Subject: lifting arm for loading sheets at the shear

Hello,

We build handling aids for sheet-metal shops. In many of them two people still carry stainless sheets from the pallet to the shear. We need a pneumatic manipulator arm with a vacuum gripper, so that one person can lift a sheet, guide it by hand and lay it down. We expect to sell about 30 a year at a middle price.

The sheets measure 1.5 x 1 m to 2.5 x 1.25 m, from 2 mm thick up to 120 kg, in batches of one size. The last one on a pallet lies 150 mm off the floor, and the highest point on the way is 1.1 m. The sheet's middle must get anywhere from 1.2 to 2.4 m from the machine's centre, over 300 degrees. Reckon with 40 sheets a day, 250 days a year, for ten years.

Cranes run through these halls, so nothing may hang from the roof or rise above 3.7 m. The foot gets 850 mm square on a 200 mm concrete slab, indoors, with metal dust. The whole machine must stay under 700 kg. There is air at 6 bar, and 24 V DC with 24 W to spare.

The operator's hands stay at least 0.5 m outside the sheet's edge, and need no more than 100 N up or down. The gripper holds at least twice the sheet's weight, and must not let go in mid-air. If air or power fails, everything stays where it is, and the sheet can still be put down. If a sheet does come off, the gripper may jump 200 mm at most. Parked, the arm resists a 120 N push at the gripper.

We saw, turn, mill, weld and paint ourselves. Our suppliers do laser cutting, folding, castings, forgings, extrusions, plastics, grinding and heat treatment, and we buy from the usual pneumatics and bearing catalogues.

Regards

---

**What the sheet does to the arm**

1. *Loads.* The sheet weighs 120 x 9.81 = 1.18 kN. Reach shrinks as an arm tilts, so I set 2,915 mm with the arm level. There the sheet alone tilts the column with 3.4 kN m. With the arm's own weight I estimate 8.1 kN m.

**Reaching round without a roof**

2. *A column on the floor.* The crane rules out a rail overhead. A 140 mm tube with a 10 mm wall sees 8.1 kN m / 124,000 mm³ = 65 MPa. Its foot is a 750 mm square plate, 25 mm thick, with four gussets. Eight M16 anchors go 125 mm into the slab; the worst one pulls about 6 kN.

3. *A folding arm.* A rigid arm serves only one radius. With 1,515 mm from the column's axis to an elbow, and a 1,400 mm forearm that folds 150 degrees each way, the gripper covers 0.76 to 2.9 m with the beams level. A third swivel turns the sheet.

**A lift that stays in balance**

4. *Parallelogram, not a slide.* A carriage on the column, with rollers 0.5 m apart, would load them with 8.1 / 0.5 = 16 kN each. At 0.5% friction that costs 160 N, over the 100 N allowed. I use two beams of 1,350 mm with pivots 210 mm apart. They keep the swivels upright, so the arm does not swing downhill. From -31 to +30 degrees they lift 1,375 mm.

5. *One cylinder.* It pushes on the lower beam 420 mm from the pivot. Load arm and cylinder lever shrink together: their ratio stays between 3.17 and 3.25 over the stroke, so one pressure balances one weight. I estimate 0.32 MPa for the empty arm and 0.51 MPa with 120 kg, which is 10.3 kN. A 125 mm bore gives 7.4 kN at 0.6 MPa and fails; 160 mm gives 12.1 kN.

6. *Beams.* Box tube 140 x 80 x 4, in S355. If the lower beam carried all the bending at the cylinder, 3.2 kN x 0.93 m on 30,800 mm³ would give 97 MPa. A closed box also takes the twist when the forearm points sideways. Links at the cylinder's pin share the load with the upper beam. The beams turn on sealed needle bearings over hardened 30 mm pins.

**Three swivels that a hand can turn**

7. *Spindles and bearings.* Each swivel has two taper roller bearings, back to back.
   - Slew: 75 mm spindle, 8.1 kN m / 41,400 mm³ = 196 MPa, with an estimated peak of 345 MPa in the fillet at its flange; shoulders 142 mm apart, so at most 57 kN a bearing.
   - Elbow: 60 mm spindle, about 3.4 kN m, 160 MPa; 109 mm apart, at most 31 kN.
   - Swivel: 45 mm spindle; the gripper hangs straight below it.

   These stresses call for 42CrMo4. Welding would spoil its tempering and risk cracks, so the spindles are screwed or shrunk in.

8. *Brakes and stops.* Springs set a caliper on each disc and air lifts it. Two faces x 0.4 x 4 kN x 139 mm hold 445 N m at the slew. Polyurethane buffers soften the slew and elbow stops; the gripper's swivel stops steel on steel.

**Holding the sheet, and letting go only when it lies**

9. *Six 160 mm cups on three rails.* At 60% vacuum they hold 6 x 20,100 mm² x 0.06 MPa = 7.2 kN. Four would hold enough too, but six also carry the middle of a thin sheet. Outer rails and cup holders slide to suit the size.

10. *Controls on an outrigger.* The handles stand 1,337 mm from the swivel's axis.

11. *Release.* It needs both guarded buttons and a pressure switch on the cylinder that closes under 0.35 MPa, when the load lies on something.

12. *Failures.* Spring-closed lock valves on both cylinder ports shut with the brakes. A 15 litre tank and a battery let the operator put the sheet down; without them, a bleed cock lowers it. If the sheet is lost, a dump valve vents the cylinder to the empty pressure.

13. *Hoses.* A vacuum hose and a loom run along the upper beam, arch over the head and follow the forearm, with slack at each swivel. Most valves and electrics sit on one plate in a cabinet on the column, and come out from the front.

**Making 30 a year**

- Plates, ribs and brackets: mostly laser-cut S235 or S355, welded or screwed. At 30 a year casting patterns would not pay.
- Column, beams, forearm, post: sawn stock tube.
- Bearing housings and bosses: turned; seats bored after welding, which pulls them out of round.
- Spindles and pins: turned and ground.
- Cabinet and button boxes: folded 2 mm and 1 mm sheet.
- Rails and control frame: slotted aluminium profile, cut to length.
- Bought: cylinder (ISO 15552), calipers, bearings, valves, tank, cups, buffers, buttons, logic relay.

**Assembly and service**

1. Weld, machine and paint; anchor the base.
2. Build the slew joint on the bench. Its end plate is reached only from below, which is why the column has a bolted flange pair.
3. Set the turning column on the base and plumb it with four jack screws, then grout under the base plate.
4. Add fork, cylinder, beams and links.
5. Build elbow, forearm and swivel on the bench; hang them between the head plates.
6. Add post, spine, rails, cups and controls, then tank, cabinet and hoses.
7. Set the pressures, and test every failure.

Nipples grease the swivels. Shimming the slew bearings again means lifting the column off.

**Check against the brief**

- 120 kg: met by calculation, with 0.51 of 0.6 MPa, and a peak of 345 MPa in a slew spindle that yields at about 550.
- 150 mm to 1.1 m: met; the cups reach 69 to 1,444 mm. The controls rise with them, so at 1.1 m the handles span 1.59 to 2.01 m, which is high and stays open: the handles must reach lower.
- 1.2 to 2.4 m: met; 2.72 m at the lowest point. Folded in, a long sheet or the controls can meet column or tank, and the operator must steer past; both still need padding.
- 300 degrees: met, 350.
- Sheet sizes: met; the cups cover 1,320 x 824 mm, and 2 mm steel droops about 18 mm where the longest sheet overhangs by 590 mm, and more as the cups tilt. The loaded pressure is set by hand for each batch.
- Hands 0.5 m clear: met, 0.71 m.
- 100 N up or down: about 70 N (40 N imbalance, 31 N seals); to be tested.
- Twice the weight: met, six times. All cups share one vacuum, so one cup off the edge spoils it for all. A lip torn in mid-air would drop the sheet: the cups need two circuits of three, each spread round the sheet's middle, with its own check valve, release valve and vacuum switch, and the dump valve must wait until both have lost the sheet. In one alone a single cup carries half the sheet, so it holds 2 x 7.2 / 6 = 2.4 kN, or 2.26 kN over the lip's inner 155 mm. That is only 1.9 times the weight, so it takes larger cups or more vacuum, and a second hose. That hose's way past three swivels, room for its valves in the cabinet and an input for its switch have still to be worked out; the relay's twelve are taken.
- No release in mid-air: missed, as one torn lip can still drop the sheet. The switch cannot tell a hanging sheet under about 19 kg; the lightest here is 24 kg, a thin margin. Release must also wait for switches on all six cup stems, which slide up only when the sheet lies. Their springs must push up instead of down, with about 200 N in all: enough to beat stems and cups, seals and imbalance (77 + 31 + 40 = 148 N) without a push, but not the lightest sheet hanging (77 + 24 x 9.81 = 312 N); to be tested. The springs' seats, and the switches' brackets and leads, have still to be worked out.
- Staying put on a failure, then putting the sheet down: to be tested.
- 200 mm jump: about 150 mm estimated, as the rod has no brake; to be tested, and past 200 mm it needs one.
- 120 N push: to be tested. The slew brake holds 445 / 2.915 = 153 N at the swivel's axis, but only about 121 N at the cup frame's outermost corner, 3.66 m out. With friction under 0.395 that fails, so the slew needs a second caliper.
- Ten years: missed. Swinging 100,000 sheets half round turns pull into push in the column's flange seams as often, and I have not shown that they last. Those seams need regular inspection. A crack could bring the arm down, so their life must be worked out at 2 x 65 = 130 MPa a swing, and flanges or tube thickened if it falls short. The model below still lacks the two vacuum circuits with their larger cups or stronger vacuum, the stem switches with their springs, any thicker flange or tube, the lower handles, padding, second slew caliper, and dust filters and seals; each of these holds up its release.
- 3.7 m: met, about 3.33 m over the hoses.
- Foot: met, 750 of 850 mm; the anchors' 6 kN has to be checked for the slab's concrete.
- Metal dust: missed. The cabinet's six open vents and the gaps round its knobs let it reach the terminals; they need filters and seals.
- 700 kg: 570 kg estimated; to be weighed.
- 24 W: met. Valves, relay and beacon are rated at 24 W together, and the battery's charger adds to that. So the battery unit's input is limited to 1 A x 24 V = 24 W, and the battery covers the peaks.
- Middle price: not costed; parts and hours have to be priced.

design.py (build123d, millimetres) builds the pieces and their assembly, and ends with product, the parts list, where each made piece names the folder of its shop programs. Its other words: bodies: what moves as one, the first standing still; joins: how the copies of a body hold; joints: a tree, each at 0 in the pose drawn; stops: copies that meet at the end of a range; loops: pins that close a linkage; springs: their two ends; cables: drawn only; order: each copy with the way it comes from, and how far; show: about six seconds of the product at work; stands: false if it is held, hung or bolted down; mounted: what a wall, door or bench holds; bends: pressed aside as the other moves; carries: the load of its use; yearly: how many are made in a year; spec: the ratings, loads, sizes and flows of such a product; drives: what moves each axis; tools: tool points with their payload; tolerances: datums, sizes and fits that matter, by piece. Part 1 of 5:

FILE: design.py
"""Column-mounted pneumatic manipulator with a six-cup vacuum frame, for sheets of 120 kg."""

import math

from build123d import *


# ---------------------------------------------------------------- axes and pose
SLEW, LIFT, ELBOW, SWIVEL = -114, -2, -78, -164
ELBOW_SWING = 150  # each way from straight
PIVOT_X, PIVOT_Z, PITCH = 45, 2338, 210  # lower fork pivot, and the upper one above it
BEAM, LEVER = 1350, 420  # from the fork pivot to the head pivot, and to the rod pin
ELBOW_X, FOREARM_DROP, FOREARM = 120, 164, 1400

# ---------------------------------------------------------------- stock and threads
PLATE, RIB, THIN_RIB, SHEET = 15, 10, 6, 2
COARSE = {5: 0.8, 6: 1, 8: 1.25, 10: 1.5, 12: 1.75, 16: 2}
CLEAR = {5: 5.5, 6: 6.6, 8: 9, 10: 11, 12: 13.5, 16: 17.5}
RIVET_NUT = {5: (7, 10), 8: (11, 12)}  # shank and length as set, for the thin tubes
DOWEL, DOWEL_L = 16, 30  # they take the reversing shear off the M16 screws
FIT, WELD_GAP, TIGHT = 0.04, 0.2, 0.04  # taken off a pilot and off a spigot that is welded in; the grip of a bearing's seat
CONE_FIT, SHRINK = 0.02, 0.07  # a spindle's moment turns with it, so its cones slide on (g6) and only the cups are tight; the elbow spindle's grip in the forearm

# ---------------------------------------------------------------- base and fixed column
BASE, BASE_T, BASE_CORNER, VENT = 750, 25, 30, 30
ANCHORS = [(x, y) for x in (-335, 335) for y in (-330, -110, 110, 330)]
ANCHOR_TOP = 75
JACKS = [(x, y) for x in (-335, 335) for y in (-220, 220)]  # set screws that plumb the column before it is grouted
COLUMN, COLUMN_WALL = 140, 10
GUSSET_R, GUSSET_H, GUSSET_TOP_R, GUSSET_TOE = 295, 345, 125, 20
FLANGE_Z, FLANGE, FLANGE_PCD, FLANGE_BORE = 828, 225, 185, 130
SEAM_BEVEL, SPIGOT_PLAY = 4, 0.3  # column and housing are bevelled for their flanges' welds, which fill the bevels and shrink the bore round the housing's spigot

# ---------------------------------------------------------------- swivels: bore, outside, width of the taper rollers and lip seals
SLEW_BEARING, SLEW_SEAL = (75, 115, 25), (90, 115, 12)
ELBOW_BEARING, ELBOW_SEAL = (60, 95, 23), (75, 95, 10)
SWIVEL_BEARING, SWIVEL_SEAL = (45, 75, 20), (55, 75, 10)
END_PLATE, END_PLATE_T, END_PCD, SHIM, SHIM_T = 85, 15, 36, 56, 1  # a plate on the end of the slew and elbow spindles, shimmed for 0.03 of preload
NIPPLE, NIPPLE_TAP, GREASE_WAY, ELBOW_NIPPLE_Z = 8, 9, 25, 97  # M8 x 1, between each pair of bearings
SLEW_HOUSING_Z = (FLANGE_Z - 5, 1106)
SLEW_SEATS, SLEW_SPIGOT, SLEW_SPIGOT_L, SLEW_WAIST = (925, 1067), 80, 15, 100
SLEW_FLANGE_T, SLEW_PCD = 18, 116
SLEW_FILLET, SLEW_COLLAR_TOP = 7.5, 96  # the seat runs on to the flange, and a collar spans its fillet: 8.1 kN m peaks at 345 MPa there
ELBOW_FILLET, ELBOW_FLARE = 40, (9, -3)  # the seat flares to the tail between these heights, inside its collar
ELBOW_HOUSING, ELBOW_HOUSING_Z = 128, (44, 315)  # heights from the forearm's top, as all below
ELBOW_SEATS, ELBOW_TAIL, ELBOW_HEAD, ELBOW_HEAD_T, ELBOW_WAIST = (79, 188), 70, 80, 8, 85
SWIVEL_HOUSING, SWIVEL_HOUSING_Z, SWIVEL_FLAT = 108, (-222, 5), 44
SWIVEL_SEATS, SWIVEL_END, SWIVEL_THREAD, SWIVEL_WAIST = (-190, -17), 38, 30, 68
SWIVEL_FLANGE, SWIVEL_FLANGE_T, SWIVEL_PILOT, SWIVEL_COVER_T, SWIVEL_PIN_Z = 148, 15, 50, 6, 29
CASTLE_FLATS, CASTLE_H, CASTLE_HEXAGON_H, CASTLE_CROWN, CASTLE_SLOT = 46, 24, 15, 42, 7  # DIN 979, M30 x 1.5; the lock pin lies in a slot
SWIVEL_HEAD, SWIVEL_HEAD_T, SWIVEL_HEAD_PCD, SWIVEL_NECK = 96, 7.5, 76, 56  # the flange rests on the spindle's head
DISC_T, SLEW_DISC, ARM_DISC = 8, 300, 260
SLEW_DISC_PCD, ELBOW_DISC_PCD, DISC_SCREWS, SUNK_HEAD = 128, 111, 8, {6: 13.6, 10: 22.6}
SWIVEL_DISC_Z = -253
CALIPER, CALIPER_BITE, CALIPER_SLOT_Z, BRAKE_GAP, PAD_GAP = (65, 56, 88), 25, 45, 1, 0.8
CALIPER_SCREWS, CALIPER_PORT_X = [(47, -16), (47, 16)], 50
CARRIER, CARRIER_T, CALIPER_FLOAT = (22, 46, 70), 4, 3  # the caliper floats so far each way on its carrier's post, which takes up the welded brackets' error
CAP_T, CAP_PCD = 15, 113

# ---------------------------------------------------------------- swing stops, for a knock at 20 degrees a second with the rated load
STOP_LUG_R, STOP_LUG, STOP_TOOTH_H, STOP_TOOTH, STOP_LUG_PITCH = 74, (40, 80, 10), 8, 4.9, 60  # slew: two toothed lugs; a tooth's width is in degrees
LUG_DOWEL, LUG_DOWEL_PITCH, DISC_DOWEL, STOP_DOWEL_L = 10, 22, 6, 20  # they lead the knock from ring to lug, and from the fixed lug through the disc into the housing
DISC_DOWEL_GRIP = 0.02  # ground to p6, and driven through the disc into the housing
# The turning lug hangs on a ring that floats round the spindle's flange, with its tongue between two buffers. A knock of 138 J turns it 7 degrees and squeezes
# one buffer by 19 mm, with 14 kN or 7 MPa; the teeth then bear 22 kN.
STOP_RING, STOP_RING_T, STOP_RING_PLAY, STOP_ARM, STOP_TONGUE = 210, 10, 0.5, (120, 90), (178, 40)
RING_SCREW_R, RING_SCREWS_AT, RING_SWING, SHOULDER = 88, (-60, 60, 180), 9, (10, 12)  # it lies on the heads of three shoulder screws, in curved slots
SLEW_BUFFER, SLEW_BUFFER_R, STOP_PAD, HORN, HORN_ROOT = (50, 60), 150, 54, (35, 180), (190, 77)  # the outer pads stand on two horns of the shelf
PEG, PEG_L, PEG_DEEP = 30, 33, 35  # elbow: a peg in the forearm meets a buffer on each side of a dog, which hangs from the housing through the disc
DOG, DOG_Z, DOG_BUFFER, DOG_BUFFER_AT = (32, 25), (3, 104), (30, 20), (80, 18)
SWIVEL_TOOTH, SWIVEL_TOOTH_R, SWIVEL_DOG_TOOTH, SWIVEL_DOG_R, SWIVEL_DOG = 12.2, 90, 7.6, (77, 101), (30, 22, 35)  # swivel: a tooth on the flange, and a dog on the housing
SLEW_STOP_AT, STOP_RING_AT, SWIVEL_STOP_AT = 0, -90, 90

# ---------------------------------------------------------------- turning column and fork
SHELF_Z, SHELF_T, SHELF_R, SHELF_NOSE, SHELF_TAIL = 1155, 20, 98, (440, 45), (-195, 35)
SHELF_TOP = SHELF_Z + SHELF_T
FOOT_X, FOOT_Z, FOOT_BLOCK = 400, 1208, 60
SHELF_RIB_T, SHELF_RIB_H, SHELF_RIB_TOE, TAIL_RIB = 25, 208, (33, 33), (75, 55)
TOP_Z, TOP = 2202, 235
TOP_SCREWS = [(x, y) for x in (-96, 96) for y in (-80, 0, 80)]
TOP_DOWEL, TOP_DOWELS = 10, [(20, -100), (20, 100)]
CORE_X, CORE_T, CORE_TOP, CORE_RIB, CORE_RIB_Y = -35, 40, 2595, 62, 40
INSIDE = 176  # between cheeks, links and head plates
CHEEK_BACK, CHEEK_FRONT, CHEEK_LOW, CHEEK_KNEE = -110, 67, -98, -20  # from the lower pivot, as the next
CORE_SCREWS_Z, CORE_DOWELS_Z, SPACER_AT, SPACER = (-70, 224), (-30, 184), (-30, 77), 35
BUFFER, BUFFER_L, BUFFER_REACH, BUFFER_POST_Z = 50, 25, 75, -110  # under each beam, from its pivot
BUFFER_ANGLE, BUFFER_SQUEEZE, BUFFER_STUD = 30, 1.5, 12  # they lie flat on the beams at that droop, and slow the last 2 degrees of the stroke
BEACON_Z, BEACON_X, BEACON_BRACKET, BEACON_T, BEACON_BEND = 2684, -84, (95, 125, 82), 5, 6
TANK, TANK_Y, TANK_Z, TANK_LUGS_Z = 219, 243, (1528, 2013), (1640, 1903)
LUG_H, LUG_T, TANK_LUG_L, FILTER_LUG_L = 60, 12, 55, 150
TANK_SCREWS, FILTER_SCREWS = [(38, -15), (38, 15)], [(105, 0), (135, 0)]  # on their lugs
CABINET, CABINET_Y, CABINET_Z = (350, 400, 128), -118, 1770
CABINET_SCREWS, CABINET_BRACKET = [(x, y) for y in (-150, 150) for x in (-60, 60)], (150, 330, 8)
CABINET_LUGS_Z, CABINET_LUG_L, CABINET_LUG_SCREWS, CABINET_TAB, CABINET_LIP = (1640, 1858), 32, [(20, -18), (20, 18)], (31, 8), 30  # lugs and tabs end clear of each other's welds
RIM_T, RIM_W, RIM_END = 5, 15, 10  # the frame behind each lid

# ---------------------------------------------------------------- lift cylinder, ISO 15552, 160 x 450, on its MP2 clevis, from its foot pin
CYLINDER_BORE, CYLINDER_SQUARE, TIE_SQUARE, ROD, ROD_THREAD = 160, 180, 140, 40, 36
FOOT_PIN, CLEVIS_GAP, CLEVIS_W, ROD_THREAD_L, ROD_OUT, ROD_NUT = 30, 90, 170, 72, 80, (55, 18)
CLEVIS_DEEP, CLEVIS_R = 35, 30  # from the pin to the clevis's base plate, and round its ears
CYLINDER_Z, STROKE, STOP_TUBE = (55, 100, 645, 685), 450, 22
EYE, EYE_L, EYE_TOP, EYE_W, EYE_NECK, EYE_THREAD_L = 50, 114, 31, 24, 62, 38
EYE_HEAD, EYE_BEVEL = 64, 18  # inside the beam
SPHERICAL, SPHERICAL_SHOULDER = (30, 47, 18, 22), 42  # GE30 at both ends of the cylinder: bore, outside, ring's and ball's width
LINE, LOCK_INLET, LOCK_PILOT_Z, SPEED_VALVE_L = 16, (32, 24), 52, 45  # the air line, 12 inside, and the valves on both ports
PORT_BLOCK, PORT_BLOCK_L, DUMP_X, SET_DOWN_X, DUMP_H = 44, 110, -45, -84, 44  # on the lower port, behind its lock valve

# ---------------------------------------------------------------- parallelogram
BEAM_W, BEAM_H, BEAM_WALL, BEAM_END, BEAM_CAP_T = 140, 80, 4, 36, 3
BOSS, BOSS_L, BOSS_BORE, HALF_BOSS_L, NEEDLE = 50, 152.5, 32, 62, (30, 37, 24)
SLOT_PITCH = 36  # the rod eye's slot is three holes, cut like the beam's others
PIN, PIN_END, PIN_END_L, PIN_FILLET, THRUST_T = 30, 25, 13, 0.6, 1.5
PIVOT_FLANGE, PIVOT_FLANGE_T, PIVOT_PILOT, PIVOT_SQUARE = 80, 10, 36, 44
LINK_W = 90
HEAD_R, HEAD_FRONT, HEAD_SHOULDER, HEAD_SCREWS_Z, HEAD_DOWELS_Z = 47, 158, 162, (-24, 58, 140), (17, 99)
PAD_W, PAD_L, PAD_FLAT, PAD_THREAD_L = 50, 205, 60, 22  # each pad is welded on a flat of the housing, and milled and tapped blind after
BEAM_CLIPS_X, BEAM_CLIPS_Y = (250, 700, 1150), (-25, 30)

# ---------------------------------------------------------------- forearm
ARM, ARM_WALL, ARM_TAIL = 70, 6, 60
ROOT_W, ROOT_FLARE, ROOT_SPIGOT_L = 100, (50, 200), 15  # the solid block round the elbow spindle
BRACKET_R = 185
ARM_GUSSET, BRACKET_RIB_H = (105, 110), 65
HOSE_CLIPS_X, HOSE_CLIP_Z, LOOM_CLIPS_X = (250, 780, 1290), -12, (560, 900, 1290)

# ---------------------------------------------------------------- post and cup frame, from the forearm's top
POST, POST_WALL, POST_FLANGE, POST_FLANGE_T, POST_PCD = 80, 4, 156, 12, 126
SPINE_Z, SPINE_L, SPINE_WALL = -1036, 1424, 3
POST_FOOT_L, POST_PAD_T, POST_GUSSET = 270, 12, (85, 75)
FOOT_SCREWS = [(x, y) for x in (-112, 112) for y in (-24, 24)]
RAIL, RAIL_L, RAIL_X, SLOT_PITCH_RAIL = 80, 1042, 495, 40
SLOT_MOUTH, SLOT_LIP, SLOT_DEEP, CORE_HOLE = 8.2, 4, 12, 6.8  # 40 series, 8 mm slot
SADDLE_L, SADDLE_H, SADDLE_T, SADDLE_PLAY, SADDLE_RIB, SADDLE_SCREW_Y = 230, 110, 6, 1, 60, 85
BRIDGE_T, SADDLE_STOP_X = 12, 640  # a screw behind the spine keeps a loosened saddle on
CLAMP_PAD, CLAMP_PAD_T, CLAMP_TIP, CLAMP_DIMPLE = 50, 8, 12.5, 3
CORNER_WALL, CORNER_SCREWS_Z, CORNER_SCREW_Y = 6, (28, 62), 60
CUP, CUP_X, CUP_Y = 160, 45, 332  # stems: from the rail's side, and along it
HOLDER_L, HOLDER_W, HOLDER_GRIP, HEAD_ROOM = 65, 65, 30, 14
HOLDER_SCREWS = [(-21, -20), (21, -60)]  # across and down
HOLDER_GROOVE, HOLDER_GROOVE_DEEP, HOLDER_DASH = 6, 2, (20, 44)
STEM, STEM_SHANK, STEM_TOP, STEM_SHOULDER, STEM_LOW, STEM_STUD = 18, 10, 20, -56, -202, 16
STEM_FLATS, STEM_FLATS_AT, STEM_FLATS_L, STEM_RELIEF = 15, 5, 12, (9.4, 3)
SPRING_SEAT, SPRING_OD, SPRING_WIRE, SPRING_FREE, SPRING_POCKET, STEM_TRAVEL = -10, 14, 1, 48, 15, 20  # light, as its own weight returns the stem
STEM_BUSH = 12  # guides the shank at the holder's top
MANIFOLD_Z, MANIFOLD_SCREWS_X, TEE_X = -988, (-22, 22), 670
POST_CLIPS_Z = (-600, -790)

# ---------------------------------------------------------------- control station
OUTRIGGER, OUTRIGGER_WALL, OUTRIGGER_L, OUTRIGGER_Z = 60, 2.5, 1113, -695
OUTRIGGER_FLANGE_H, OUTRIGGER_SCREWS = 140, [(x, y) for x in (-25, 25) for y in (-55, 55)]
STATION_DROP, STATION_PLATE, STATION_SCREWS_X = 15, (170, 85), (-70, -46, 46, 70)
BAR, UPRIGHT_X, HANDLE_Z, HANDLE_OUT = 40, 231, 210, 112
BOX, BOX_X, BOX_T, BOX_GLAND_Y = (116, 535, 128), 123, 1, -120
BAR_Z = (BOX[1] - BAR) / 2
BUTTON_HOLE, BUTTON_TOP, BUTTON_PITCH, GAUGE_HOLE, GAUGE_Y = 22.5, 128, 64, 50.5, 197
BUTTONS_Y = [BUTTON_TOP - k * BUTTON_PITCH for k in range(6)]
SWITCH_BOX, SWITCH_BOX_AT, SWITCH_BOX_SCREWS = (90, 230, 70), 723, [(0, 80), (0, -85)]  # along the outrigger
SWITCH_PLATE, SWITCHES_AT, SWITCH_GRIP = (66, 190), {"Vacuum switch": [(-18.5, 40)], "Terminal strip": [(0, -10)]}, 18
OUTRIGGER_CLIP = 220

# ---------------------------------------------------------------- hoses, and the valves and electrics in the cabinet
LOOM, CLIP_REACH, CLIP_T, CLIP_PLAY = 18, 20, 1.5, 0.2
CONTROL_CABLE, BRAKE_TUBE, GAUGE_TUBE, SENSE_TUBE, LEAD = 8, 6, 4, 10, 4  # the first three lie in the loom; the cable has 14 cores of 0.25 mm2
GLAND_BORE = {25: 19, 20: 12.5, 16: 10.5, 12: 6.5}  # by metric thread, 1.5 pitch
MOUNT_T, VALVE_PLATE, VALVE_GRIP, PORT_Z = 8, (312, 340), 33, 25  # the plates that carry the valves; the valves' screw heads and fittings above them
VALVE_Z = SHEET + MOUNT_T
PORT_PLANE, LEAD_PLANE = VALVE_Z + PORT_Z, 104
VALVES_AT = {"Air manifold": [(-112, -105)], "Relay valve": [(88, -108)], "Balance regulator": [(28, -32), (-62, -32)], "Selector valve": [(-14, -95)], "Ramp reservoir": [(124, -26)], "Run valve": [(-133, -38)],
             "Brake manifold": [(0, -140)], "Supply switch": [(-132, -150)], "Ejector": [(-130, 70)], "Terminal block": [(25, 24)], "Logic relay": [(-32, 95)], "Battery unit": [(98, 95)]}
VALVE_SCREWS = {"Air manifold": [(-34, -12), (2, -12)], "Relay valve": [(-25, -25), (25, 25)], "Balance regulator": [(-18, -18), (18, 18)], "Selector valve": [(-16, -10), (16, -10)],
                "Ramp reservoir": [(-17, -14), (17, 14)], "Run valve": [(-15, -4), (15, -4)], "Brake manifold": [(-26, 0), (26, 0)], "Supply switch": [(-14, 10), (14, -10)], "Ejector": [(12, -52), (12, 52)],
                "Terminal block": [(-100, 0), (100, 0)], "Logic relay": [(-55, -34), (55, 34)], "Battery unit": [(-45, 36), (45, -36)], "Vacuum switch": [(-8, 15), (8, -15)], "Terminal strip": [(-26, 0), (26, 0)]}
KNOB_HOLE = 40  # the regulators' knobs stand through the lid
ROOF_GLANDS = {"vacuum": (-130, PORT_PLANE, 25), "loom": (-40, 100, 25), "beacon": (115, LEAD_PLANE, 12)}  # across, deep, thread
FLOOR_GLANDS = {"air": (-92, PORT_PLANE, 20), "24 V": (105, LEAD_PLANE, 20), "earth": (145, LEAD_PLANE, 20), "works' air": (-144, LEAD_PLANE, 12), "set-down": (45, LEAD_PLANE, 12), "dump": (75, LEAD_PLANE, 12),
                "slew": (-24, PORT_PLANE, 12), "lower lock": (0, PORT_PLANE, 12), "upper lock": (24, PORT_PLANE, 12)}
FLOOR_VENTS = [(x, 45) for x in (40, 60, 80, 100, 120, 140)]

# ---------------------------------------------------------------- sizes worked out from those above
X, Y, Z = Vector(1, 0, 0), Vector(0, 1, 0), Vector(0, 0, 1)
LOW = (Align.CENTER, Align.CENTER, Align.MIN)
CUT = Mode.SUBTRACT
R_COLUMN = COLUMN / 2
OUTSIDE = INSIDE / 2 + PLATE
PIN_L = INSIDE - 2 * PIVOT_FLANGE_T
CORE_FOOT = TOP_Z + PLATE
PAD_T = INSIDE / 2 - PAD_FLAT
ELBOW_BRACKET_Z = ELBOW_HOUSING_Z[0] - DISC_T / 2 - CALIPER_SLOT_Z
SWIVEL_BRACKET_Z = SWIVEL_DISC_Z + DISC_T / 2 + CALIPER_SLOT_Z
SLEW_CALIPER_R, ARM_CALIPER_R = SLEW_DISC / 2 - CALIPER_BITE, ARM_DISC / 2 - CALIPER_BITE
PEG_R = (DOG[1] / 2 + DOG_BUFFER[1] + PEG / 2) / math.sin(math.radians(ELBOW_SWING))
STOP_RING_Z, HORN_X = SHELF_Z - SHOULDER[1], STOP_TONGUE[1] / 2 + 2 * PLATE + SLEW_BUFFER[1]
SLEW_COLLAR_Z, ELBOW_COLLAR_H = (SLEW_SEATS[1] + SLEW_BEARING[2], SHELF_Z - SLEW_FLANGE_T), ELBOW_SEATS[0] - ELBOW_BEARING[2]
STOP_LUG_SCREWS, STOP_LUG_DOWELS = ([(STOP_LUG_R + STOP_LUG[0] / 2, side * pitch / 2) for side in (1, -1)] for pitch in (STOP_LUG_PITCH, LUG_DOWEL_PITCH))
SLEW_END, ELBOW_END = SLEW_SEATS[0] - SLEW_BEARING[2] + SHIM_T, ELBOW_SEATS[1] + ELBOW_BEARING[2] - SHIM_T
BUFFER_SEAT = Rot(0, BUFFER_ANGLE, 0) * Pos(BUFFER_REACH, 0, BUFFER_SQUEEZE - BEAM_H / 2 - BUFFER_L)
FOOT_PIN_L = CLEVIS_W + 1
ROD_SHOULDER = EYE_L - EYE_THREAD_L + ROD_THREAD_L
CYLINDER_SHUT = CYLINDER_Z[3] + ROD_OUT + ROD_SHOULDER
CYLINDER_OPEN = CYLINDER_SHUT + STROKE - STOP_TUBE
POST_Z = (SPINE_Z + 2 * POST_PAD_T, SWIVEL_DISC_Z - POST_FLANGE_T)
RAIL_Z = SPINE_Z - POST - SADDLE_T
SADDLE_W = POST + 2 * SADDLE_PLAY + 2 * SADDLE_T
CLIP_H = LOOM / 2 + CLIP_PLAY + CLIP_T
SLEW_SEAT, ELBOW_SEAT, SWIVEL_SEAT, NEEDLE_SEAT = (size[1] - TIGHT for size in (SLEW_BEARING, ELBOW_BEARING, SWIVEL_BEARING, NEEDLE))
SPHERICAL_SEAT = SPHERICAL[1] - TIGHT / 2
SLOTS = (-SLOT_PITCH_RAIL / 2, SLOT_PITCH_RAIL / 2)
PIVOT_SCREWS = [(x * PIVOT_SQUARE / 2, y * PIVOT_SQUARE / 2) for x in (-1, 1) for y in (-1, 1)]


# ================================================================ sketches and cutters
def polar(r, angle):
    return r * math.cos(math.radians(angle)), r * math.sin(math.radians(angle))


def ring_of(pcd, count, start=0):
    return [polar(pcd / 2, start + k * 360 / count) for k in range(count)]


def place(origin=(0, 0, 0), z=Z, x=None):
    return Plane(origin, x_dir=x, z_dir=z).location


def outline(points):
    """A face through points (x, y); a third number rounds that corner."""
    face = Face(Wire.make_polygon([Vector(*p[:2]) for p in points]))
    for p in points:
        if len(p) > 2:
            face = face.fillet_2d(p[2], [face.vertices().sort_by_distance(Vector(*p[:2]))[0]])
    return face if face.normal_at().Z > 0 else -face


def half_section(points):
    """A face to revolve about Z, through points (diameter, z); a third number chamfers that corner."""
    corners, path = [Vector(p[0] / 2, 0, p[1]) for p in points], []
    for k, (p, corner) in enumerate(zip(points, corners)):
        neighbours = corners[k - 1], corners[(k + 1) % len(corners)]
        path += [corner + (n - corner).normalized() * p[2] for n in neighbours] if len(p) > 2 else [corner]
    return Face(Wire.make_polygon(path))


def tube_section(w, h, wall):
    with BuildSketch(mode=Mode.PRIVATE) as section:
        RectangleRounded(w, h, 1.5 * wall)
        RectangleRounded(w - 2 * wall, h - 2 * wall, 0.5 * wall, mode=CUT)
    return section.sketch


def rod(d, length):
    """A round from the origin down, to cut a hole with."""
    return Solid.make_cylinder(d / 2, length, Plane((0, 0, -length)))


def tapped(d, depth, pitch=None):
    """A blind thread from the origin down, drilled three pitches deeper."""
    pitch = pitch or COARSE[d]
    core, floor = round(d - pitch + 0.01, 1), depth + 3 * pitch
    return Solid.revolve(half_section([(0, 0), (d, 0), (d, -depth), (core, -depth), (core, -floor), (0, -floor - 0.3 * core)]), 360, Axis.Z)


def drilled(d, depth):
    """A blind hole from the origin down, with the drill's point."""
    return Solid.revolve(half_section([(0, 0), (d, 0), (d, -depth), (0, -depth - 0.3 * d)]), 360, Axis.Z)


def grease_way():
    """A nipple's thread, and its hole on through a housing's wall."""
    return Solid.revolve(half_section([(0, 0), (NIPPLE, 0), (NIPPLE, -NIPPLE_TAP), (NIPPLE - 1, -NIPPLE_TAP), (NIPPLE - 1, -GREASE_WAY), (0, -GREASE_WAY)]), 360, Axis.Z)


def fitting(d, length=14):
    """The push-in fitting of a tube of d, from the origin up."""
    return Solid.revolve(half_section([(0, -1), (d + 6, -1), (d + 6, length - 3), (d + 3, length - 3), (d + 3, length), (0, length)]), 360, Axis.Z)


def plug(d):
    """The keyed plug of a lead of d in its socket, from the origin up."""
    return Solid.make_box(d + 12, d + 10, 10, Plane((-d / 2 - 6, -d / 2 - 5, -1))) + Solid.make_cone(d / 2 + 3, d / 2 + 1, 5, Plane((0, 0, 9)))


def plain_plate(points, thickness, holes=()):
    """A laser-cut plate with round holes (diameter, places)."""
    with BuildPart() as plate:
        with BuildSketch():
            add(outline(points))
            for d, places in holes:
                with Locations(*places):
                    Circle(d / 2, mode=CUT)
        extrude(amount=thickness)
    return plate.part


def round_plate(d, thickness, holes=()):
    with BuildPart() as plate:
        with BuildSketch():
            Circle(d / 2)
            for hole, places in holes:
                with Locations(*places):
                    Circle(hole / 2, mode=CUT)
        extrude(amount=thickness)
    return plate.part


def turned(points):
    with BuildPart() as piece:
        revolve(half_section(points), Axis.Z)
    return piece.part


def sleeve(bore, outside, length):
    return turned([(bore, 0), (outside, 0), (outside, length), (bore, length)])


def oblong(w, h, r=2):
    return [(-w / 2, -h / 2, r), (w / 2, -h / 2, r), (w / 2, h / 2, r), (-w / 2, h / 2, r)]


def gusset(w, h, toe=6, snipe=8):
    """A corner rib, with its heel cut away for the weld that runs past it."""
    return [(snipe, 0), (w, 0), (w, toe), (toe, h), (0, h), (0, snipe)]


def tooth(inner, outer, angle):
    """About +x, with flanks that point at the axis, so that two teeth meet flat."""
    k = math.tan(math.radians(angle / 2))
    return [(inner, -k * inner), (outer, -k * outer), (outer, k * outer), (inner, k * inner)]


CENTRE = [(0, 0)]
END_SCREWS, SLEW_SCREWS, SWIVEL_HEAD_SCREWS = ring_of(END_PCD, 4, 45), ring_of(SLEW_PCD, 12, 15), ring_of(SWIVEL_HEAD_PCD, 6)
SLEW_DISC_SCREWS, ELBOW_DISC_SCREWS = (ring_of(pcd, DISC_SCREWS, 180 / DISC_SCREWS) for pcd in (SLEW_DISC_PCD, ELBOW_DISC_PCD))
DISC_DOWELS, RING_SCREWS = ring_of(SLEW_DISC_PCD, DISC_SCREWS), [polar(RING_SCREW_R, STOP_RING_AT + angle) for angle in RING_SCREWS_AT]
NIPPLES = {"Slew": place((0, R_COLUMN, sum(SLEW_SEATS) / 2 - SLEW_HOUSING_Z[0]), Y), "Elbow": place((0, -ELBOW_HOUSING / 2, ELBOW_NIPPLE_Z - ELBOW_HOUSING_Z[0]), -Y),
           "Swivel": place((0, -SWIVEL_HOUSING / 2, sum(SWIVEL_SEATS) / 2 - SWIVEL_HOUSING_Z[0]), -Y)}  # on their housings


# ================================================================ base and fixed column
def make_base_plate():
    with BuildPart() as plate:
        with BuildSketch() as sketch:
            Rectangle(BASE, BASE)
            chamfer(sketch.vertices(), BASE_CORNER)
            Circle(VENT / 2, mode=CUT)  # drains the column
            with Locations(*ANCHORS):
                Circle(CLEAR[16] / 2, mode=CUT)
            with Locations(*JACKS):
                Circle(16 / 2, mode=CUT)
        extrude(amount=BASE_T)
    return plate.part


def make_base_gusset():
    w, top = GUSSET_R - R_COLUMN, GUSSET_TOP_R - R_COLUMN
    return plain_plate([(PLATE, 0), (w, 0), (w, GUSSET_TOE), (top, GUSSET_H), (0, GUSSET_H), (0, PLATE)], PLATE)


def make_lower_column():
    bore, length = COLUMN - 2 * COLUMN_WALL, FLANGE_Z - PLATE - BASE_T
    return turned([(bore, 0), (COLUMN, 0), (COLUMN, length, SEAM_BEVEL), (bore, length)])


def make_column_flange():
    return round_plate(FLANGE, PLATE, [(FLANGE_BORE, CENTRE), (CLEAR[12], ring_of(FLANGE_PCD, 8))])


def make_slew_housing():
    """From its spigot up."""
    low, top = SLEW_HOUSING_Z
    seat, width, mouth = SLEW_SEAT, SLEW_BEARING[2], SLEW_BEARING[1] + 2
    a, b, length, shoulder = SLEW_SEATS[0] - low, SLEW_SEATS[1] - low, top - low, FLANGE_Z + PLATE - low
    with BuildPart() as housing:
        revolve(half_section([(mouth, 0, 0.5), (FLANGE_BORE - SPIGOT_PLAY, 0, 1), (FLANGE_BORE - SPIGOT_PLAY, shoulder), (COLUMN, shoulder, SEAM_BEVEL), (COLUMN, length, 0.5), (seat, length, 1), (seat, b), (SLEW_WAIST, b),
                              (SLEW_WAIST, a), (seat, a), (seat, a - width), (mouth, a - width - 3)]), Axis.Z)
        with Locations(*[(x, y, length) for x, y in SLEW_DISC_SCREWS]):
            add(tapped(6, 15), mode=CUT)
        with Locations(*[(x, y, length) for x, y in DISC_DOWELS]):
            add(drilled(DISC_DOWEL, STOP_DOWEL_L - DISC_T + 2), mode=CUT)
        with Locations(NIPPLES["Slew"]):
            add(grease_way(), mode=CUT)
    return housing.part


def brake_disc(d, bore, screws, holes=()):
    """A disc on a housing's end; it also keeps the lip seal in."""
    with BuildPart() as disc:
        add(round_plate(d, DISC_T, [(bore, CENTRE), *holes]))
        with Locations(*[(x, y, DISC_T) for x, y in screws]):
            CounterSinkHole(CLEAR[6] / 2, SUNK_HEAD[6] / 2, counter_sink_angle=90)
    return disc.part


def make_slew_disc():
    return brake_disc(SLEW_DISC, SLEW_SEAL[0] + 2, SLEW_DISC_SCREWS, [(CLEAR[10], STOP_LUG_SCREWS), (LUG_DOWEL, STOP_LUG_DOWELS), (DISC_DOWEL, DISC_DOWELS)])


def make_stop_lug():
    """About the column's axis."""
    with BuildPart() as piece:
        with Locations((STOP_LUG_R, 0)):
            Box(*STOP_LUG, align=(Align.MIN, Align.CENTER, Align.MIN))
        extrude(outline(tooth(STOP_LUG_R, STOP_LUG_R + STOP_LUG[0], STOP_TOOTH)), STOP_LUG[2] + STOP_TOOTH_H)
        with Locations(*STOP_LUG_SCREWS):
            Hole(10 / 2)
        with Locations(*STOP_LUG_DOWELS):
            Hole(LUG_DOWEL / 2)
    return piece.part


# ================================================================ turning column
def spindle(bearing, span, neck_l, radius, tail):
    """From its small end up: two seats with a waist between, a neck of their size that ends in a fillet, and the corners of its tail (diameter, height above the neck, chamfer)."""
    d, width = bearing[0] - CONE_FIT, bearing[2]
    first = width - SHIM_T
    second, neck = first + span, first + span + width + neck_l
    section = half_section([(0, 0), (d, 0, 1.5), (d, first), (d - 1, first + 3), (d - 1, second - 3), (d, second), (d, neck), *[(across, neck + z, *edge) for across, z, *edge in tail]])
    with BuildPart() as shaft:
        revolve(section.fillet_2d(radius, [section.vertices().sort_by_distance((d / 2, 0, neck))[0]]), Axis.Z)
        with Locations(*[place((x, y, 0), -Z) for x, y in END_SCREWS]):
            add(tapped(10, 22), mode=CUT)
    return shaft.part


def make_slew_spindle():
    """In one piece with the flange that is screwed under the shelf."""
    t, pilot, top = SLEW_FLANGE_T, SLEW_SPIGOT - FIT, SLEW_FLANGE_T + SLEW_SPIGOT_L
    with BuildPart() as shaft:
        add(spindle(SLEW_BEARING, SLEW_SEATS[1] - SLEW_SEATS[0], SLEW_COLLAR_Z[1] - SLEW_COLLAR_Z[0], SLEW_FILLET, [(COLUMN, 0, 1), (COLUMN, t, 0.5), (pilot, t), (pilot, top, 1), (0, top)]))
        with Locations(*[(x, y, SHELF_Z - SLEW_END) for x, y in SLEW_SCREWS]):
            add(rod(CLEAR[12], t), mode=CUT)
    return shaft.part


def make_slew_collar():
    """From the upper cone to the spindle's flange; the lip seal runs on it."""
    bore, track, length, mouth = SLEW_BEARING[0], SLEW_SEAL[0], SLEW_COLLAR_Z[1] - SLEW_COLLAR_Z[0], SLEW_FILLET + 0.25
    flare = length - 2 * SLEW_FILLET
    return turned([(bore, 0, 0.5), (track, 0, 1), (track, flare), (SLEW_COLLAR_TOP, flare + SLEW_FILLET), (SLEW_COLLAR_TOP, length), (bore + 2 * mouth, length), (bore, length - mouth)])


def make_end_plate():
    return round_plate(END_PLATE, END_PLATE_T, [(CLEAR[10], END_SCREWS)])


def make_bearing_shim():
    return round_plate(SHIM, SHIM_T, [(CLEAR[10], END_SCREWS)])


def make_shelf():
    (nose, nose_w), (tail, tail_w), (horn, tip) = SHELF_NOSE, SHELF_TAIL, HORN
    horns = [(-HORN_X - horn, -tip, 10), (-HORN_X, -tip), (-HORN_X, -SHELF_R, 10), (HORN_X, -SHELF_R, 10), (HORN_X, -tip), (HORN_X + horn, -tip, 10), (HORN_ROOT[0], -HORN_ROOT[1], 30)]
    points = [(nose, -nose_w, 10), (nose, nose_w, 10), (0, SHELF_R + 3, SHELF_R), (tail, tail_w, 10), (tail, -tail_w, 10), *horns]
    return plain_plate(points, SHELF_T, [(SLEW_SPIGOT, CENTRE), (12, SLEW_SCREWS), (8, RING_SCREWS), (CLEAR[8], [(-SLEW_CALIPER_R - x, y) for x, y in CALIPER_SCREWS])])


def make_stop_ring():
    """About the column's axis, with its tongue toward +x; the lug is screwed under it."""
    with BuildPart() as ring:
        with BuildSketch() as sketch:
            Circle(STOP_RING / 2)
            Rectangle(*STOP_ARM, align=(Align.MIN, Align.CENTER))
            Rectangle(*STOP_TONGUE, align=(Align.MIN, Align.CENTER))
            fillet([v for v in sketch.vertices() if math.isclose(v.X, STOP_ARM[0])], 2)
            Circle((COLUMN + STOP_RING_PLAY) / 2, mode=CUT)
            for angle in RING_SCREWS_AT:
                SlotArc(Edge.make_circle(RING_SCREW_R, start_angle=angle - RING_SWING, end_angle=angle + RING_SWING), CLEAR[SHOULDER[0]], mode=CUT)
            with Locations(*STOP_LUG_DOWELS):
                Circle(LUG_DOWEL / 2, mode=CUT)
        extrude(amount=STOP_RING_T)
        with Locations(*[(x, y, STOP_RING_T) for x, y in STOP_LUG_SCREWS]):
            CounterSinkHole(CLEAR[10] / 2, SUNK_HEAD[10] / 2, counter_sink_angle=90)
    return ring.part


def make_stop_pad():
    """On a horn of the shelf; a slew buffer bears on it."""
    return plain_plate(oblong(STOP_PAD, STOP_PAD, 3), PLATE)


def make_ring_pad():
    """On the ring's tongue; it takes that buffer's stud."""
    return plain_plate(oblong(STOP_PAD, STOP_PAD, 3), PLATE, [(10, CENTRE)])


def make_shelf_rib():
    """From the column's side to the foot block."""
    x, (toe, low) = FOOT_X - FOOT_BLOCK / 2 - R_COLUMN, SHELF_RIB_TOE
    return plain_plate([(PLATE, 0), (x, 0), (x, low), (x - toe, low, 30), (PLATE, SHELF_RIB_H), (0, SHELF_RIB_H), (0, PLATE)], SHELF_RIB_T)


def make_foot_block():
    """The eye for the cylinder's clevis (ISO 15552, MP2: R31 at most), along z about its pin; the spherical bearing is pressed in from +z. No weld runs under the ears."""
    half, ring = (CLEVIS_GAP - 1) / 2, SPHERICAL[2]
    with BuildPart() as block:
        with BuildSketch():
            Circle(FOOT_BLOCK / 2)
            Rectangle(FOOT_BLOCK, FOOT_Z - SHELF_TOP, align=(Align.CENTER, Align.MAX))
        extrude(amount=half, both=True)
        Hole(SPHERICAL_SHOULDER / 2)
        with Locations((0, 0, half)):
            add(rod(SPHERICAL_SEAT, half + ring / 2), mode=CUT)
            add(rod(SPHERICAL[1] + 0.5, half - ring / 2), mode=CUT)
    return block.part


def make_tail_rib():
    return plain_plate(gusset(*TAIL_RIB, snipe=12), RIB)


def make_upper_column():
    return sleeve(COLUMN - 2 * COLUMN_WALL, COLUMN, TOP_Z - PLATE - SHELF_TOP)


def make_top_plate():
    return plain_plate(oblong(TOP, TOP, 4), PLATE, [(VENT, CENTRE), (CLEAR[12], TOP_SCREWS), (TOP_DOWEL, TOP_DOWELS)])


def lug(length, hole, places):
    return plain_plate([(0, -LUG_H / 2), (length, -LUG_H / 2, 5), (length, LUG_H / 2, 5), (0, LUG_H / 2)], LUG_T, [(hole, places)])


def make_tank_lug():
    return lug(TANK_LUG_L, 8, TANK_SCREWS)


def make_filter_lug():
    return lug(FILTER_LUG_L, CLEAR[8], FILTER_SCREWS)


def make_cabinet_lug():
    return lug(CABINET_LUG_L, 8, CABINET_LUG_SCREWS)


def make_cabinet_bracket():
    """Screwed to the cabinet's back; its two tabs hang on the column's lugs."""
    return plain_plate(oblong(*CABINET_BRACKET[:2], 6), CABINET_BRACKET[2], [(8, CABINET_SCREWS)])


def make_cabinet_tab():
    """As it lies on its lug."""
    root = -CABINET_Y - CABINET_BRACKET[2] - R_COLUMN
    tip = root - CABINET_TAB[0]
    return plain_plate([(tip, -LUG_H / 2, 5), (root, -LUG_H / 2), (root, LUG_H / 2), (tip, LUG_H / 2, 5)], CABINET_TAB[1], [(CLEAR[8], CABINET_LUG_SCREWS)])


def make_foot_pin():
    with BuildPart() as pin:
        revolve(half_section([(0, 0), (FOOT_PIN - FIT, 0, 1), (FOOT_PIN - FIT, FOOT_PIN_L, 1), (0, FOOT_PIN_L)]), Axis.Z)
        with Locations(place((0, 0, FOOT_PIN_L)), place(z=-Z)):
            add(tapped(12, 21), mode=CUT)
    return pin.part


# ================================================================ fork
def make_fork_foot():
    return plain_plate(oblong(TOP, TOP, 4), PLATE, [(12, TOP_SCREWS), (TOP_DOWEL, TOP_DOWELS)])


def make_fork_core():
    with BuildPart() as core:
        Box(CORE_T, INSIDE, CORE_TOP - CORE_FOOT, align=LOW)
        with Locations(*[place((0, side * INSIDE / 2, PIVOT_Z + z - CORE_FOOT), side * Y) for side in (1, -1) for z in CORE_SCREWS_Z]):
            add(tapped(16, 22), mode=CUT)
        with Locations(*[place((0, INSIDE / 2, PIVOT_Z + z - CORE_FOOT), Y) for z in CORE_DOWELS_Z]):
            add(rod(DOWEL, INSIDE), mode=CUT)  # right through, so both cheeks lie in line and the dowels can be driven out
    return core.part


def make_buffer_post():
    """Square bar from the core's face, about its beam's pivot; its end is sawn to the buffer's slope."""
    with BuildPart() as post:
        with Locations((CORE_X + CORE_T / 2 - PIVOT_X, 0, BUFFER_POST_Z)):
            Box(3 * BUFFER, BUFFER, BUFFER, align=(Align.MIN, Align.CENTER, Align.MIN))
        split(bisect_by=Plane(BUFFER_SEAT), keep=Keep.BOTTOM)
        with Locations(BUFFER_SEAT):
            add(rod(10, BUFFER), mode=CUT)
    return post.part


def make_fork_rib():
    height = CORE_TOP - CORE_FOOT
    return plain_plate([(12, 0), (CORE_RIB, 0), (CORE_RIB, height), (0, height), (0, 12)], PLATE)


def make_beacon_bracket():
    """An angle: its top leg lies under z = 0 and points along +x from its outer corner."""
    width, height, reach = BEACON_BRACKET
    t, r = BEACON_T, BEACON_BEND
    with BuildPart() as bracket:
        with BuildSketch(Plane.XZ):
            add(outline([(0, -height), (t, -height), (t, -t, r), (reach, -t), (reach, 0), (0, 0, r + t)]))
        extrude(amount=width / 2, both=True)
        with Locations((BEACON_X - CORE_X + CORE_T / 2 + CORE_RIB + t, 0)):
            Hole(CLEAR[12] / 2)
    return bracket.part


def pivot_holes():
    pivots = [(0, 0), (0, PITCH)]
    return [(PIVOT_PILOT, pivots), (CLEAR[8], [(x, z + y) for _, z in pivots for x, y in PIVOT_SCREWS])]


CHEEK_SCREWS = [(CORE_X - PIVOT_X, z) for z in CORE_SCREWS_Z] + [SPACER_AT]
CHEEK_DOWELS = [(CORE_X - PIVOT_X, z) for z in CORE_DOWELS_Z]


def make_cheek():
    top = CORE_TOP - PIVOT_Z
    points = [(CHEEK_BACK, CHEEK_LOW, 5), (0, CHEEK_LOW, 10), (CHEEK_FRONT, CHEEK_KNEE, 20), (CHEEK_FRONT, top, 35), (CHEEK_BACK, top, 12)]
    return plain_plate(points, PLATE, pivot_holes() + [(CLEAR[16], CHEEK_SCREWS), (DOWEL, CHEEK_DOWELS)])


def make_cheek_spacer():
    with BuildPart() as spacer:
        revolve(half_section([(0, 0), (SPACER, 0, 1), (SPACER, INSIDE, 1), (0, INSIDE)]), Axis.Z)
        with Locations(place((0, 0, INSIDE)), place(z=-Z)):
            add(tapped(16, 22), mode=CUT)
    return spacer.part


# ================================================================ parallelogram
def beam(roof_holes, floor_holes):
    """Along x from the fork pivot."""
    with BuildPart() as tube:
        with BuildSketch(Plane.YZ.offset(-BEAM_END)):
            add(tube_section(BEAM_W, BEAM_H, BEAM_WALL))
        extrude(amount=BEAM + 2 * BEAM_END)
        with BuildSketch(Plane.XZ):
            with Locations((0, 0), (LEVER, 0), (BEAM, 0)):
                Circle(BOSS / 2)
        extrude(amount=BEAM_W, both=True, mode=CUT)
        for way, (d, places) in ((1, roof_holes), (-1, floor_holes)):
            for x, y in places:
                with Locations(place((x, y, way * BEAM_H / 2), way * Z)):
                    add(rod(d, BEAM_WALL + 1), mode=CUT)
    return tube.part


def make_lower_beam():
    return beam((BOSS, []), (BOSS, [(LEVER + k * SLOT_PITCH, 0) for k in (-1, 0, 1)]))


def make_upper_beam():
    return beam((RIVET_NUT[5][0], [(x, y) for x in BEAM_CLIPS_X for y in BEAM_CLIPS_Y]), (BOSS, []))


def make_beam_cap():
    return plain_plate(oblong(BEAM_W - 2 * BEAM_WALL - 0.4, BEAM_H - 2 * BEAM_WALL - 0.4, 3), BEAM_CAP_T)


def make_pivot_boss():
    seat, width, d = NEEDLE_SEAT, NEEDLE[2], BOSS - WELD_GAP
    return turned([(seat, 0, 0.5), (d, 0, 1), (d, BOSS_L, 1), (seat, BOSS_L, 0.5), (seat, BOSS_L - width), (BOSS_BORE, BOSS_L - width), (BOSS_BORE, width), (seat, width)])


def make_half_boss():
    seat, width, d = NEEDLE_SEAT, NEEDLE[2], BOSS - WELD_GAP
    return turned([(BOSS_BORE, 0, 0.5), (d, 0, 1), (d, HALF_BOSS_L, 1), (seat, HALF_BOSS_L, 0.5), (seat, HALF_BOSS_L - width), (BOSS_BORE, HALF_BOSS_L - width)])


def make_pivot_pin():
    """The needle rollers run on its hardened middle; its ends lie in the flanges."""
    half, end, d = PIN_L / 2, PIN_L / 2 + PIN_END_L, PIN_END - FIT
    with BuildPart() as pin:
        revolve(half_section([(0, -end), (d, -end, 1), (d, -half), (PIN, -half, 0.5), (PIN, half, 0.5), (d, half), (d, end, 1), (0, end)]), Axis.Z)
        fillet([e for e in pin.edges().filter_by(GeomType.CIRCLE) if math.isclose(e.radius, d / 2) and math.isclose(abs(e.arc_center.Z), half)], PIN_FILLET)
        with Locations(place((0, 0, end)), place((0, 0, -end), -Z)):
            add(tapped(12, 28), mode=CUT)
    return pin.part


def make_pivot_flange():
    """From its inner face out; its pilot fills the bore of a cheek, link or head plate."""
    t, pilot, deep = PIVOT_FLANGE_T, PIVOT_PILOT - FIT, PIN_END_L + 1
    with BuildPart() as flange:
        revolve(half_section([(PIN_END, 0, PIN_FILLET + 0.2), (PIVOT_FLANGE, 0, 0.5), (PIVOT_FLANGE, t, 0.5), (pilot, t), (pilot, t + PLATE, 1), (CLEAR[12], t + PLATE), (CLEAR[12], deep), (PIN_END, deep)]), Axis.Z)
        with Locations(*PIVOT_SCREWS):
            Hole(8 / 2)
    return flange.part


def make_link():
    with BuildPart() as link:
        with BuildSketch():
            with Locations((0, PITCH / 2)):
                SlotCenterToCenter(PITCH, LINK_W, rotation=90)
            for d, places in pivot_holes():
                with Locations(*places):
                    Circle(d / 2, mode=CUT)
        extrude(amount=PLATE)
    return link.part


def make_rod_eye():
    """About its pin; the shank points down and takes the rod's M36 x 2 (ISO 15552), and the spherical bearing is pressed in from -y."""
    side = EYE_TOP - EYE_BEVEL
    with BuildPart() as eye:
        revolve(half_section([(0, -EYE_L), (EYE, -EYE_L, 1), (EYE, (EYE - EYE_HEAD) / 2 - side), (EYE_HEAD, -side), (EYE_HEAD, EYE_TOP, EYE_BEVEL), (0, EYE_TOP)]), Axis.Z)
        with Locations((0, EYE_W, -EYE_NECK), (0, -EYE_W, -EYE_NECK)):
            Box(2 * EYE, EYE_W, EYE_L, align=LOW, mode=CUT)
        with Locations(place((0, -EYE_W / 2, 0), -Y)):
            add(rod(SPHERICAL_SHOULDER, EYE_W), mode=CUT)
            add(rod(SPHERICAL_SEAT, (EYE_W + SPHERICAL[2]) / 2), mode=CUT)
        with Locations(place((0, 0, -EYE_L), -Z)):
            add(rod(ROD_THREAD, EYE_THREAD_L + 3), mode=CUT)
            add(rod(ROD_THREAD - 2, EYE_THREAD_L + 9), mode=CUT)
    return eye.part


# ================================================================ head and elbow
HEAD_SCREWS, HEAD_DOWELS = ([(ELBOW_X, z) for z in heights] for heights in (HEAD_SCREWS_Z, HEAD_DOWELS_Z))

PAD_FOOT = FOREARM_DROP + HEAD_SCREWS_Z[1] - PAD_L / 2 - ELBOW_HOUSING_Z[0]  # on the housing


def make_head_plate():
    with BuildPart() as plate:
        with BuildSketch():
            add(outline([(-HEAD_R, -HEAD_R, 10), (HEAD_FRONT, -HEAD_R, 4), (HEAD_FRONT, HEAD_SHOULDER, 4), (HEAD_R, HEAD_SHOULDER, 30), (HEAD_R, PITCH), (-HEAD_R, PITCH)]))
            with Locations((0, PITCH)):
                Circle(HEAD_R)
            for d, places in pivot_holes() + [(CLEAR[16], HEAD_SCREWS), (DOWEL, HEAD_DOWELS)]:
                with Locations(*places):
                    Circle(d / 2, mode=CUT)
        extrude(amount=PLATE)
    return plate.part


def make_head_pad():
    with BuildPart() as pad:
        add(plain_plate([corner[:2] for corner in oblong(PAD_W, PAD_L)], PAD_T, [(DOWEL, [(0, z - HEAD_SCREWS_Z[1]) for z in HEAD_DOWELS_Z])]))
        with Locations(*[(0, z - HEAD_SCREWS_Z[1], PAD_T) for z in HEAD_SCREWS_Z]):
            add(tapped(16, PAD_THREAD_L), mode=CUT)
    return pad.part


def make_elbow_housing():
    low, top = ELBOW_HOUSING_Z
    seat, width, mouth = ELBOW_SEAT, ELBOW_BEARING[2], ELBOW_BEARING[1] + 5
    a, b, length = ELBOW_SEATS[0] - low, ELBOW_SEATS[1] - low, top - low
    with BuildPart() as housing:
        revolve(half_section([(seat, 0, 1), (ELBOW_HOUSING, 0, 0.5), (ELBOW_HOUSING, length, 0.5), (mouth, length), (mouth, b + width + 5), (seat, b + width), (seat, b), (ELBOW_WAIST, b), (ELBOW_WAIST, a), (seat, a)]), Axis.Z)
        with Locations(*[(0, side * (PAD_FLAT + 5), PAD_FOOT) for side in (1, -1)]):
            Box(ELBOW_HOUSING, 10, length, align=LOW, mode=CUT)
        with Locations(NIPPLES["Elbow"]):
            add(grease_way(), mode=CUT)
        with Locations(*[place((x, y, 0), -Z) for x, y in ELBOW_DISC_SCREWS]):
            add(tapped(6, 15), mode=CUT)
        with Locations(*[(x, y, length) for x, y in ring_of(CAP_PCD, 4, 45)]):
            add(tapped(5, 12), mode=CUT)
    return housing.part


def make_elbow_cap():
    with BuildPart() as cap:
        add(round_plate(ELBOW_HOUSING - 0.5, CAP_T, [(CLEAR[5], ring_of(CAP_PCD, 4, 45))]))
        Box(ELBOW_HOUSING, 2 * PAD_FLAT - 2, CAP_T, align=LOW, mode=Mode.INTERSECT)
    return cap.part


def make_elbow_disc():
    with BuildPart() as disc:
        add(brake_disc(ARM_DISC, ELBOW_SEAL[0] + 2, ELBOW_DISC_SCREWS))
        with BuildSketch():
            with Locations((-(ELBOW_HOUSING + DOG[0]) / 2, 0)):
                RectangleRounded(DOG[0] + 4, DOG[1] + 4, 3)  # for the stop dog
        extrude(amount=DISC_T, mode=CUT)
    return disc.part


def make_stop_peg():
    d, length = PEG + TIGHT, PEG_DEEP + PEG_L
    return turned([(0, 0), (d, 0, 1), (d, length, 1), (0, length)])


def make_stop_dog():
    """Out from the elbow's axis, and up from the forearm's top."""
    inner, outer, (low, top) = ELBOW_HOUSING / 2, ELBOW_HOUSING / 2 + DOG[0], DOG_Z
    return plain_plate([(inner, low, 3), (outer, low, 3), (outer, top, 10), (inner, top)], DOG[1], [(8, [DOG_BUFFER_AT])])


def make_elbow_spindle():
    """It is shrunk into the forearm from below, and the forearm rests on its head."""
    tail, (start, end) = ELBOW_TAIL + SHRINK, ELBOW_FLARE
    head, under = start + ARM, start + ARM + ELBOW_HEAD_T
    return spindle(ELBOW_BEARING, ELBOW_SEATS[1] - ELBOW_SEATS[0], ELBOW_COLLAR_H - start, ELBOW_FILLET, [(tail, start - end), (tail, head), (ELBOW_HEAD, head, 0.5), (ELBOW_HEAD, under, 1), (0, under)])


def make_elbow_collar():
    """From the forearm's top to the lower cone; the lip seal runs on it."""
    bore, track = ELBOW_BEARING[0], ELBOW_SEAL[0]
    return turned([(ELBOW_TAIL, 0), (track, 0, 0.3), (track, ELBOW_COLLAR_H, 1), (bore, ELBOW_COLLAR_H, 0.5), (bore, 2 * ELBOW_FLARE[0])])


# ================================================================ forearm
def make_forearm():
    """Along x from the elbow, about its own middle."""
    with BuildPart() as tube:
        with BuildSketch(Plane.YZ.offset(ROOT_FLARE[1])):
            add(tube_section(ARM, ARM, ARM_WALL))
        extrude(amount=FOREARM - SWIVEL_FLAT - ROOT_FLARE[1])
        with Locations(*[place((x, ARM / 2, HOSE_CLIP_Z), Y) for x in HOSE_CLIPS_X], *[(x, 0, ARM / 2) for x in LOOM_CLIPS_X]):
            add(rod(5, ARM_WALL + 1), mode=CUT)  # hose clips
    return tube.part


def make_forearm_root():
    """About the elbow, under z = 0. The tube's end is bevelled and butt-welded all round, with the spigot as its backing."""
    (start, end), spigot = ROOT_FLARE, ARM - 2 * ARM_WALL - 2 * WELD_GAP
    with BuildPart() as root:
        with BuildSketch():
            add(outline([(-ARM_TAIL, -ROOT_W / 2), (start, -ROOT_W / 2), (end, -ARM / 2), (end, ARM / 2), (start, ROOT_W / 2), (-ARM_TAIL, ROOT_W / 2)]))
            Circle(ELBOW_TAIL / 2, mode=CUT)
        extrude(amount=-ARM)
        with BuildSketch(Plane.YZ.offset(end)):
            with Locations((0, -ARM / 2)):
                RectangleRounded(spigot, spigot, 0.5 * ARM_WALL)
        extrude(amount=ROOT_SPIGOT_L)
        with Locations((PEG_R, 0)):
            add(rod(PEG, PEG_DEEP), mode=CUT)
    return root.part


POST_SCREWS = ring_of(POST_PCD, 6, 30)
ARM_CALIPER_SCREWS = [(ARM_CALIPER_R + x, y) for x, y in CALIPER_SCREWS]


def make_elbow_bracket():
    return plain_plate([(ARM_TAIL, -ARM / 2 + 3), (BRACKET_R, -ARM / 2 + 3, 5), (BRACKET_R, ARM / 2 - 3, 5), (ARM_TAIL, ARM / 2 - 3)], RIB, [(CLEAR[8], ARM_CALIPER_SCREWS)])


def make_elbow_rib():
    """Thin, so that its 4 mm welds end short of the carrier's screw heads; the swivel's likewise."""
    length, height = BRACKET_R - ARM_TAIL - 5, ARM + ELBOW_BRACKET_Z - RIB
    return plain_plate([(8, 0), (length, 0), (length, 20), (8, height), (0, height), (0, 8)], THIN_RIB)


def make_swivel_housing():
    low, top = SWIVEL_HOUSING_Z
    seat, a, b, length = SWIVEL_SEAT, SWIVEL_SEATS[0] - low, SWIVEL_SEATS[1] - low, top - low
    with BuildPart() as housing:
        revolve(half_section([(seat, 0, 1), (SWIVEL_HOUSING, 0, 0.5), (SWIVEL_HOUSING, length, 0.5), (seat, length, 1), (seat, b), (SWIVEL_WAIST, b), (SWIVEL_WAIST, a), (seat, a)]), Axis.Z)
        with Locations((-SWIVEL_FLAT, 0, -ARM - low)):  # a flat takes the forearm's sawn end, in place of a cope
            Box(20, SWIVEL_HOUSING, length, align=(Align.MAX, Align.CENTER, Align.MIN), mode=CUT)
        with Locations(NIPPLES["Swivel"]):
            add(grease_way(), mode=CUT)
    return housing.part


def make_forearm_gusset():
    return plain_plate(gusset(*ARM_GUSSET), RIB)


def make_swivel_bracket():
    with BuildPart() as bracket:
        with BuildSketch():
            add(outline([(0, -ARM / 2 + 3), (BRACKET_R, -ARM / 2 + 3, 5), (BRACKET_R, ARM / 2 - 3, 5), (0, ARM / 2 - 3)]))
            Circle(SWIVEL_HOUSING / 2, mode=CUT)
            with Locations(*ARM_CALIPER_SCREWS):
                Circle(CLEAR[8] / 2, mode=CUT)
        extrude(amount=RIB)
    return bracket.part


def make_swivel_rib():
    return plain_plate(gusset(BRACKET_R - SWIVEL_HOUSING / 2 - 10, BRACKET_RIB_H), THIN_RIB)


def make_swivel_spindle():
    """At its heights below the forearm's top; its head lies in the disc's bore, under the flange."""
    d, width, face = SWIVEL_BEARING[0] - CONE_FIT, SWIVEL_BEARING[2], SWIVEL_DISC_Z + DISC_T
    collar, top, under = SWIVEL_SEATS[0] - width, SWIVEL_SEATS[1] + width - 1, face - SWIVEL_HEAD_T
    pilot, head, neck = (size - FIT for size in (SWIVEL_PILOT, SWIVEL_HEAD, SWIVEL_NECK))
    with BuildPart() as shaft:
        revolve(half_section([(0, SWIVEL_DISC_Z - 5), (pilot, SWIVEL_DISC_Z - 5, 1), (pilot, under), (head, under, 0.5), (head, face), (neck, face), (neck, face + SWIVEL_FLANGE_T),
                              (SWIVEL_SEAL[0], face + SWIVEL_FLANGE_T + 2), (SWIVEL_SEAL[0], collar, 1), (d, collar), (d, SWIVEL_SEATS[0]), (d - 1, SWIVEL_SEATS[0] + 3), (d - 1, SWIVEL_SEATS[1] - 3),
                              (d, SWIVEL_SEATS[1]), (d, top, 1), (SWIVEL_THREAD, top), (SWIVEL_THREAD, SWIVEL_END, 1.5), (0, SWIVEL_END)]), Axis.Z)
        with Locations(*[place((x, y, under), -Z) for x, y in SWIVEL_HEAD_SCREWS]):
            CounterSinkHole(CLEAR[6] / 2, SUNK_HEAD[6] / 2, SWIVEL_HEAD_T, 90)
        with Locations(place((0, SWIVEL_THREAD, SWIVEL_PIN_Z), Y)):
            add(rod(6, 2 * SWIVEL_THREAD), mode=CUT)  # locks the castle nut
    return shaft.part


def make_swivel_flange():
    """With the swivel's stop tooth toward +x."""
    with BuildPart() as flange:
        with BuildSketch():
            Circle(SWIVEL_FLANGE / 2)
            add(outline(tooth(SWIVEL_PILOT, SWIVEL_TOOTH_R, SWIVEL_TOOTH)))
            Circle(SWIVEL_NECK / 2, mode=CUT)
            with Locations(*ring_of(SWIVEL_HEAD_PCD, len(SWIVEL_HEAD_SCREWS), -SWIVEL_STOP_AT)):
                Circle(6 / 2, mode=CUT)
            with Locations(*ring_of(POST_PCD, len(POST_SCREWS))):
                Circle(10 / 2, mode=CUT)
        extrude(amount=SWIVEL_FLANGE_T)
    return flange.part
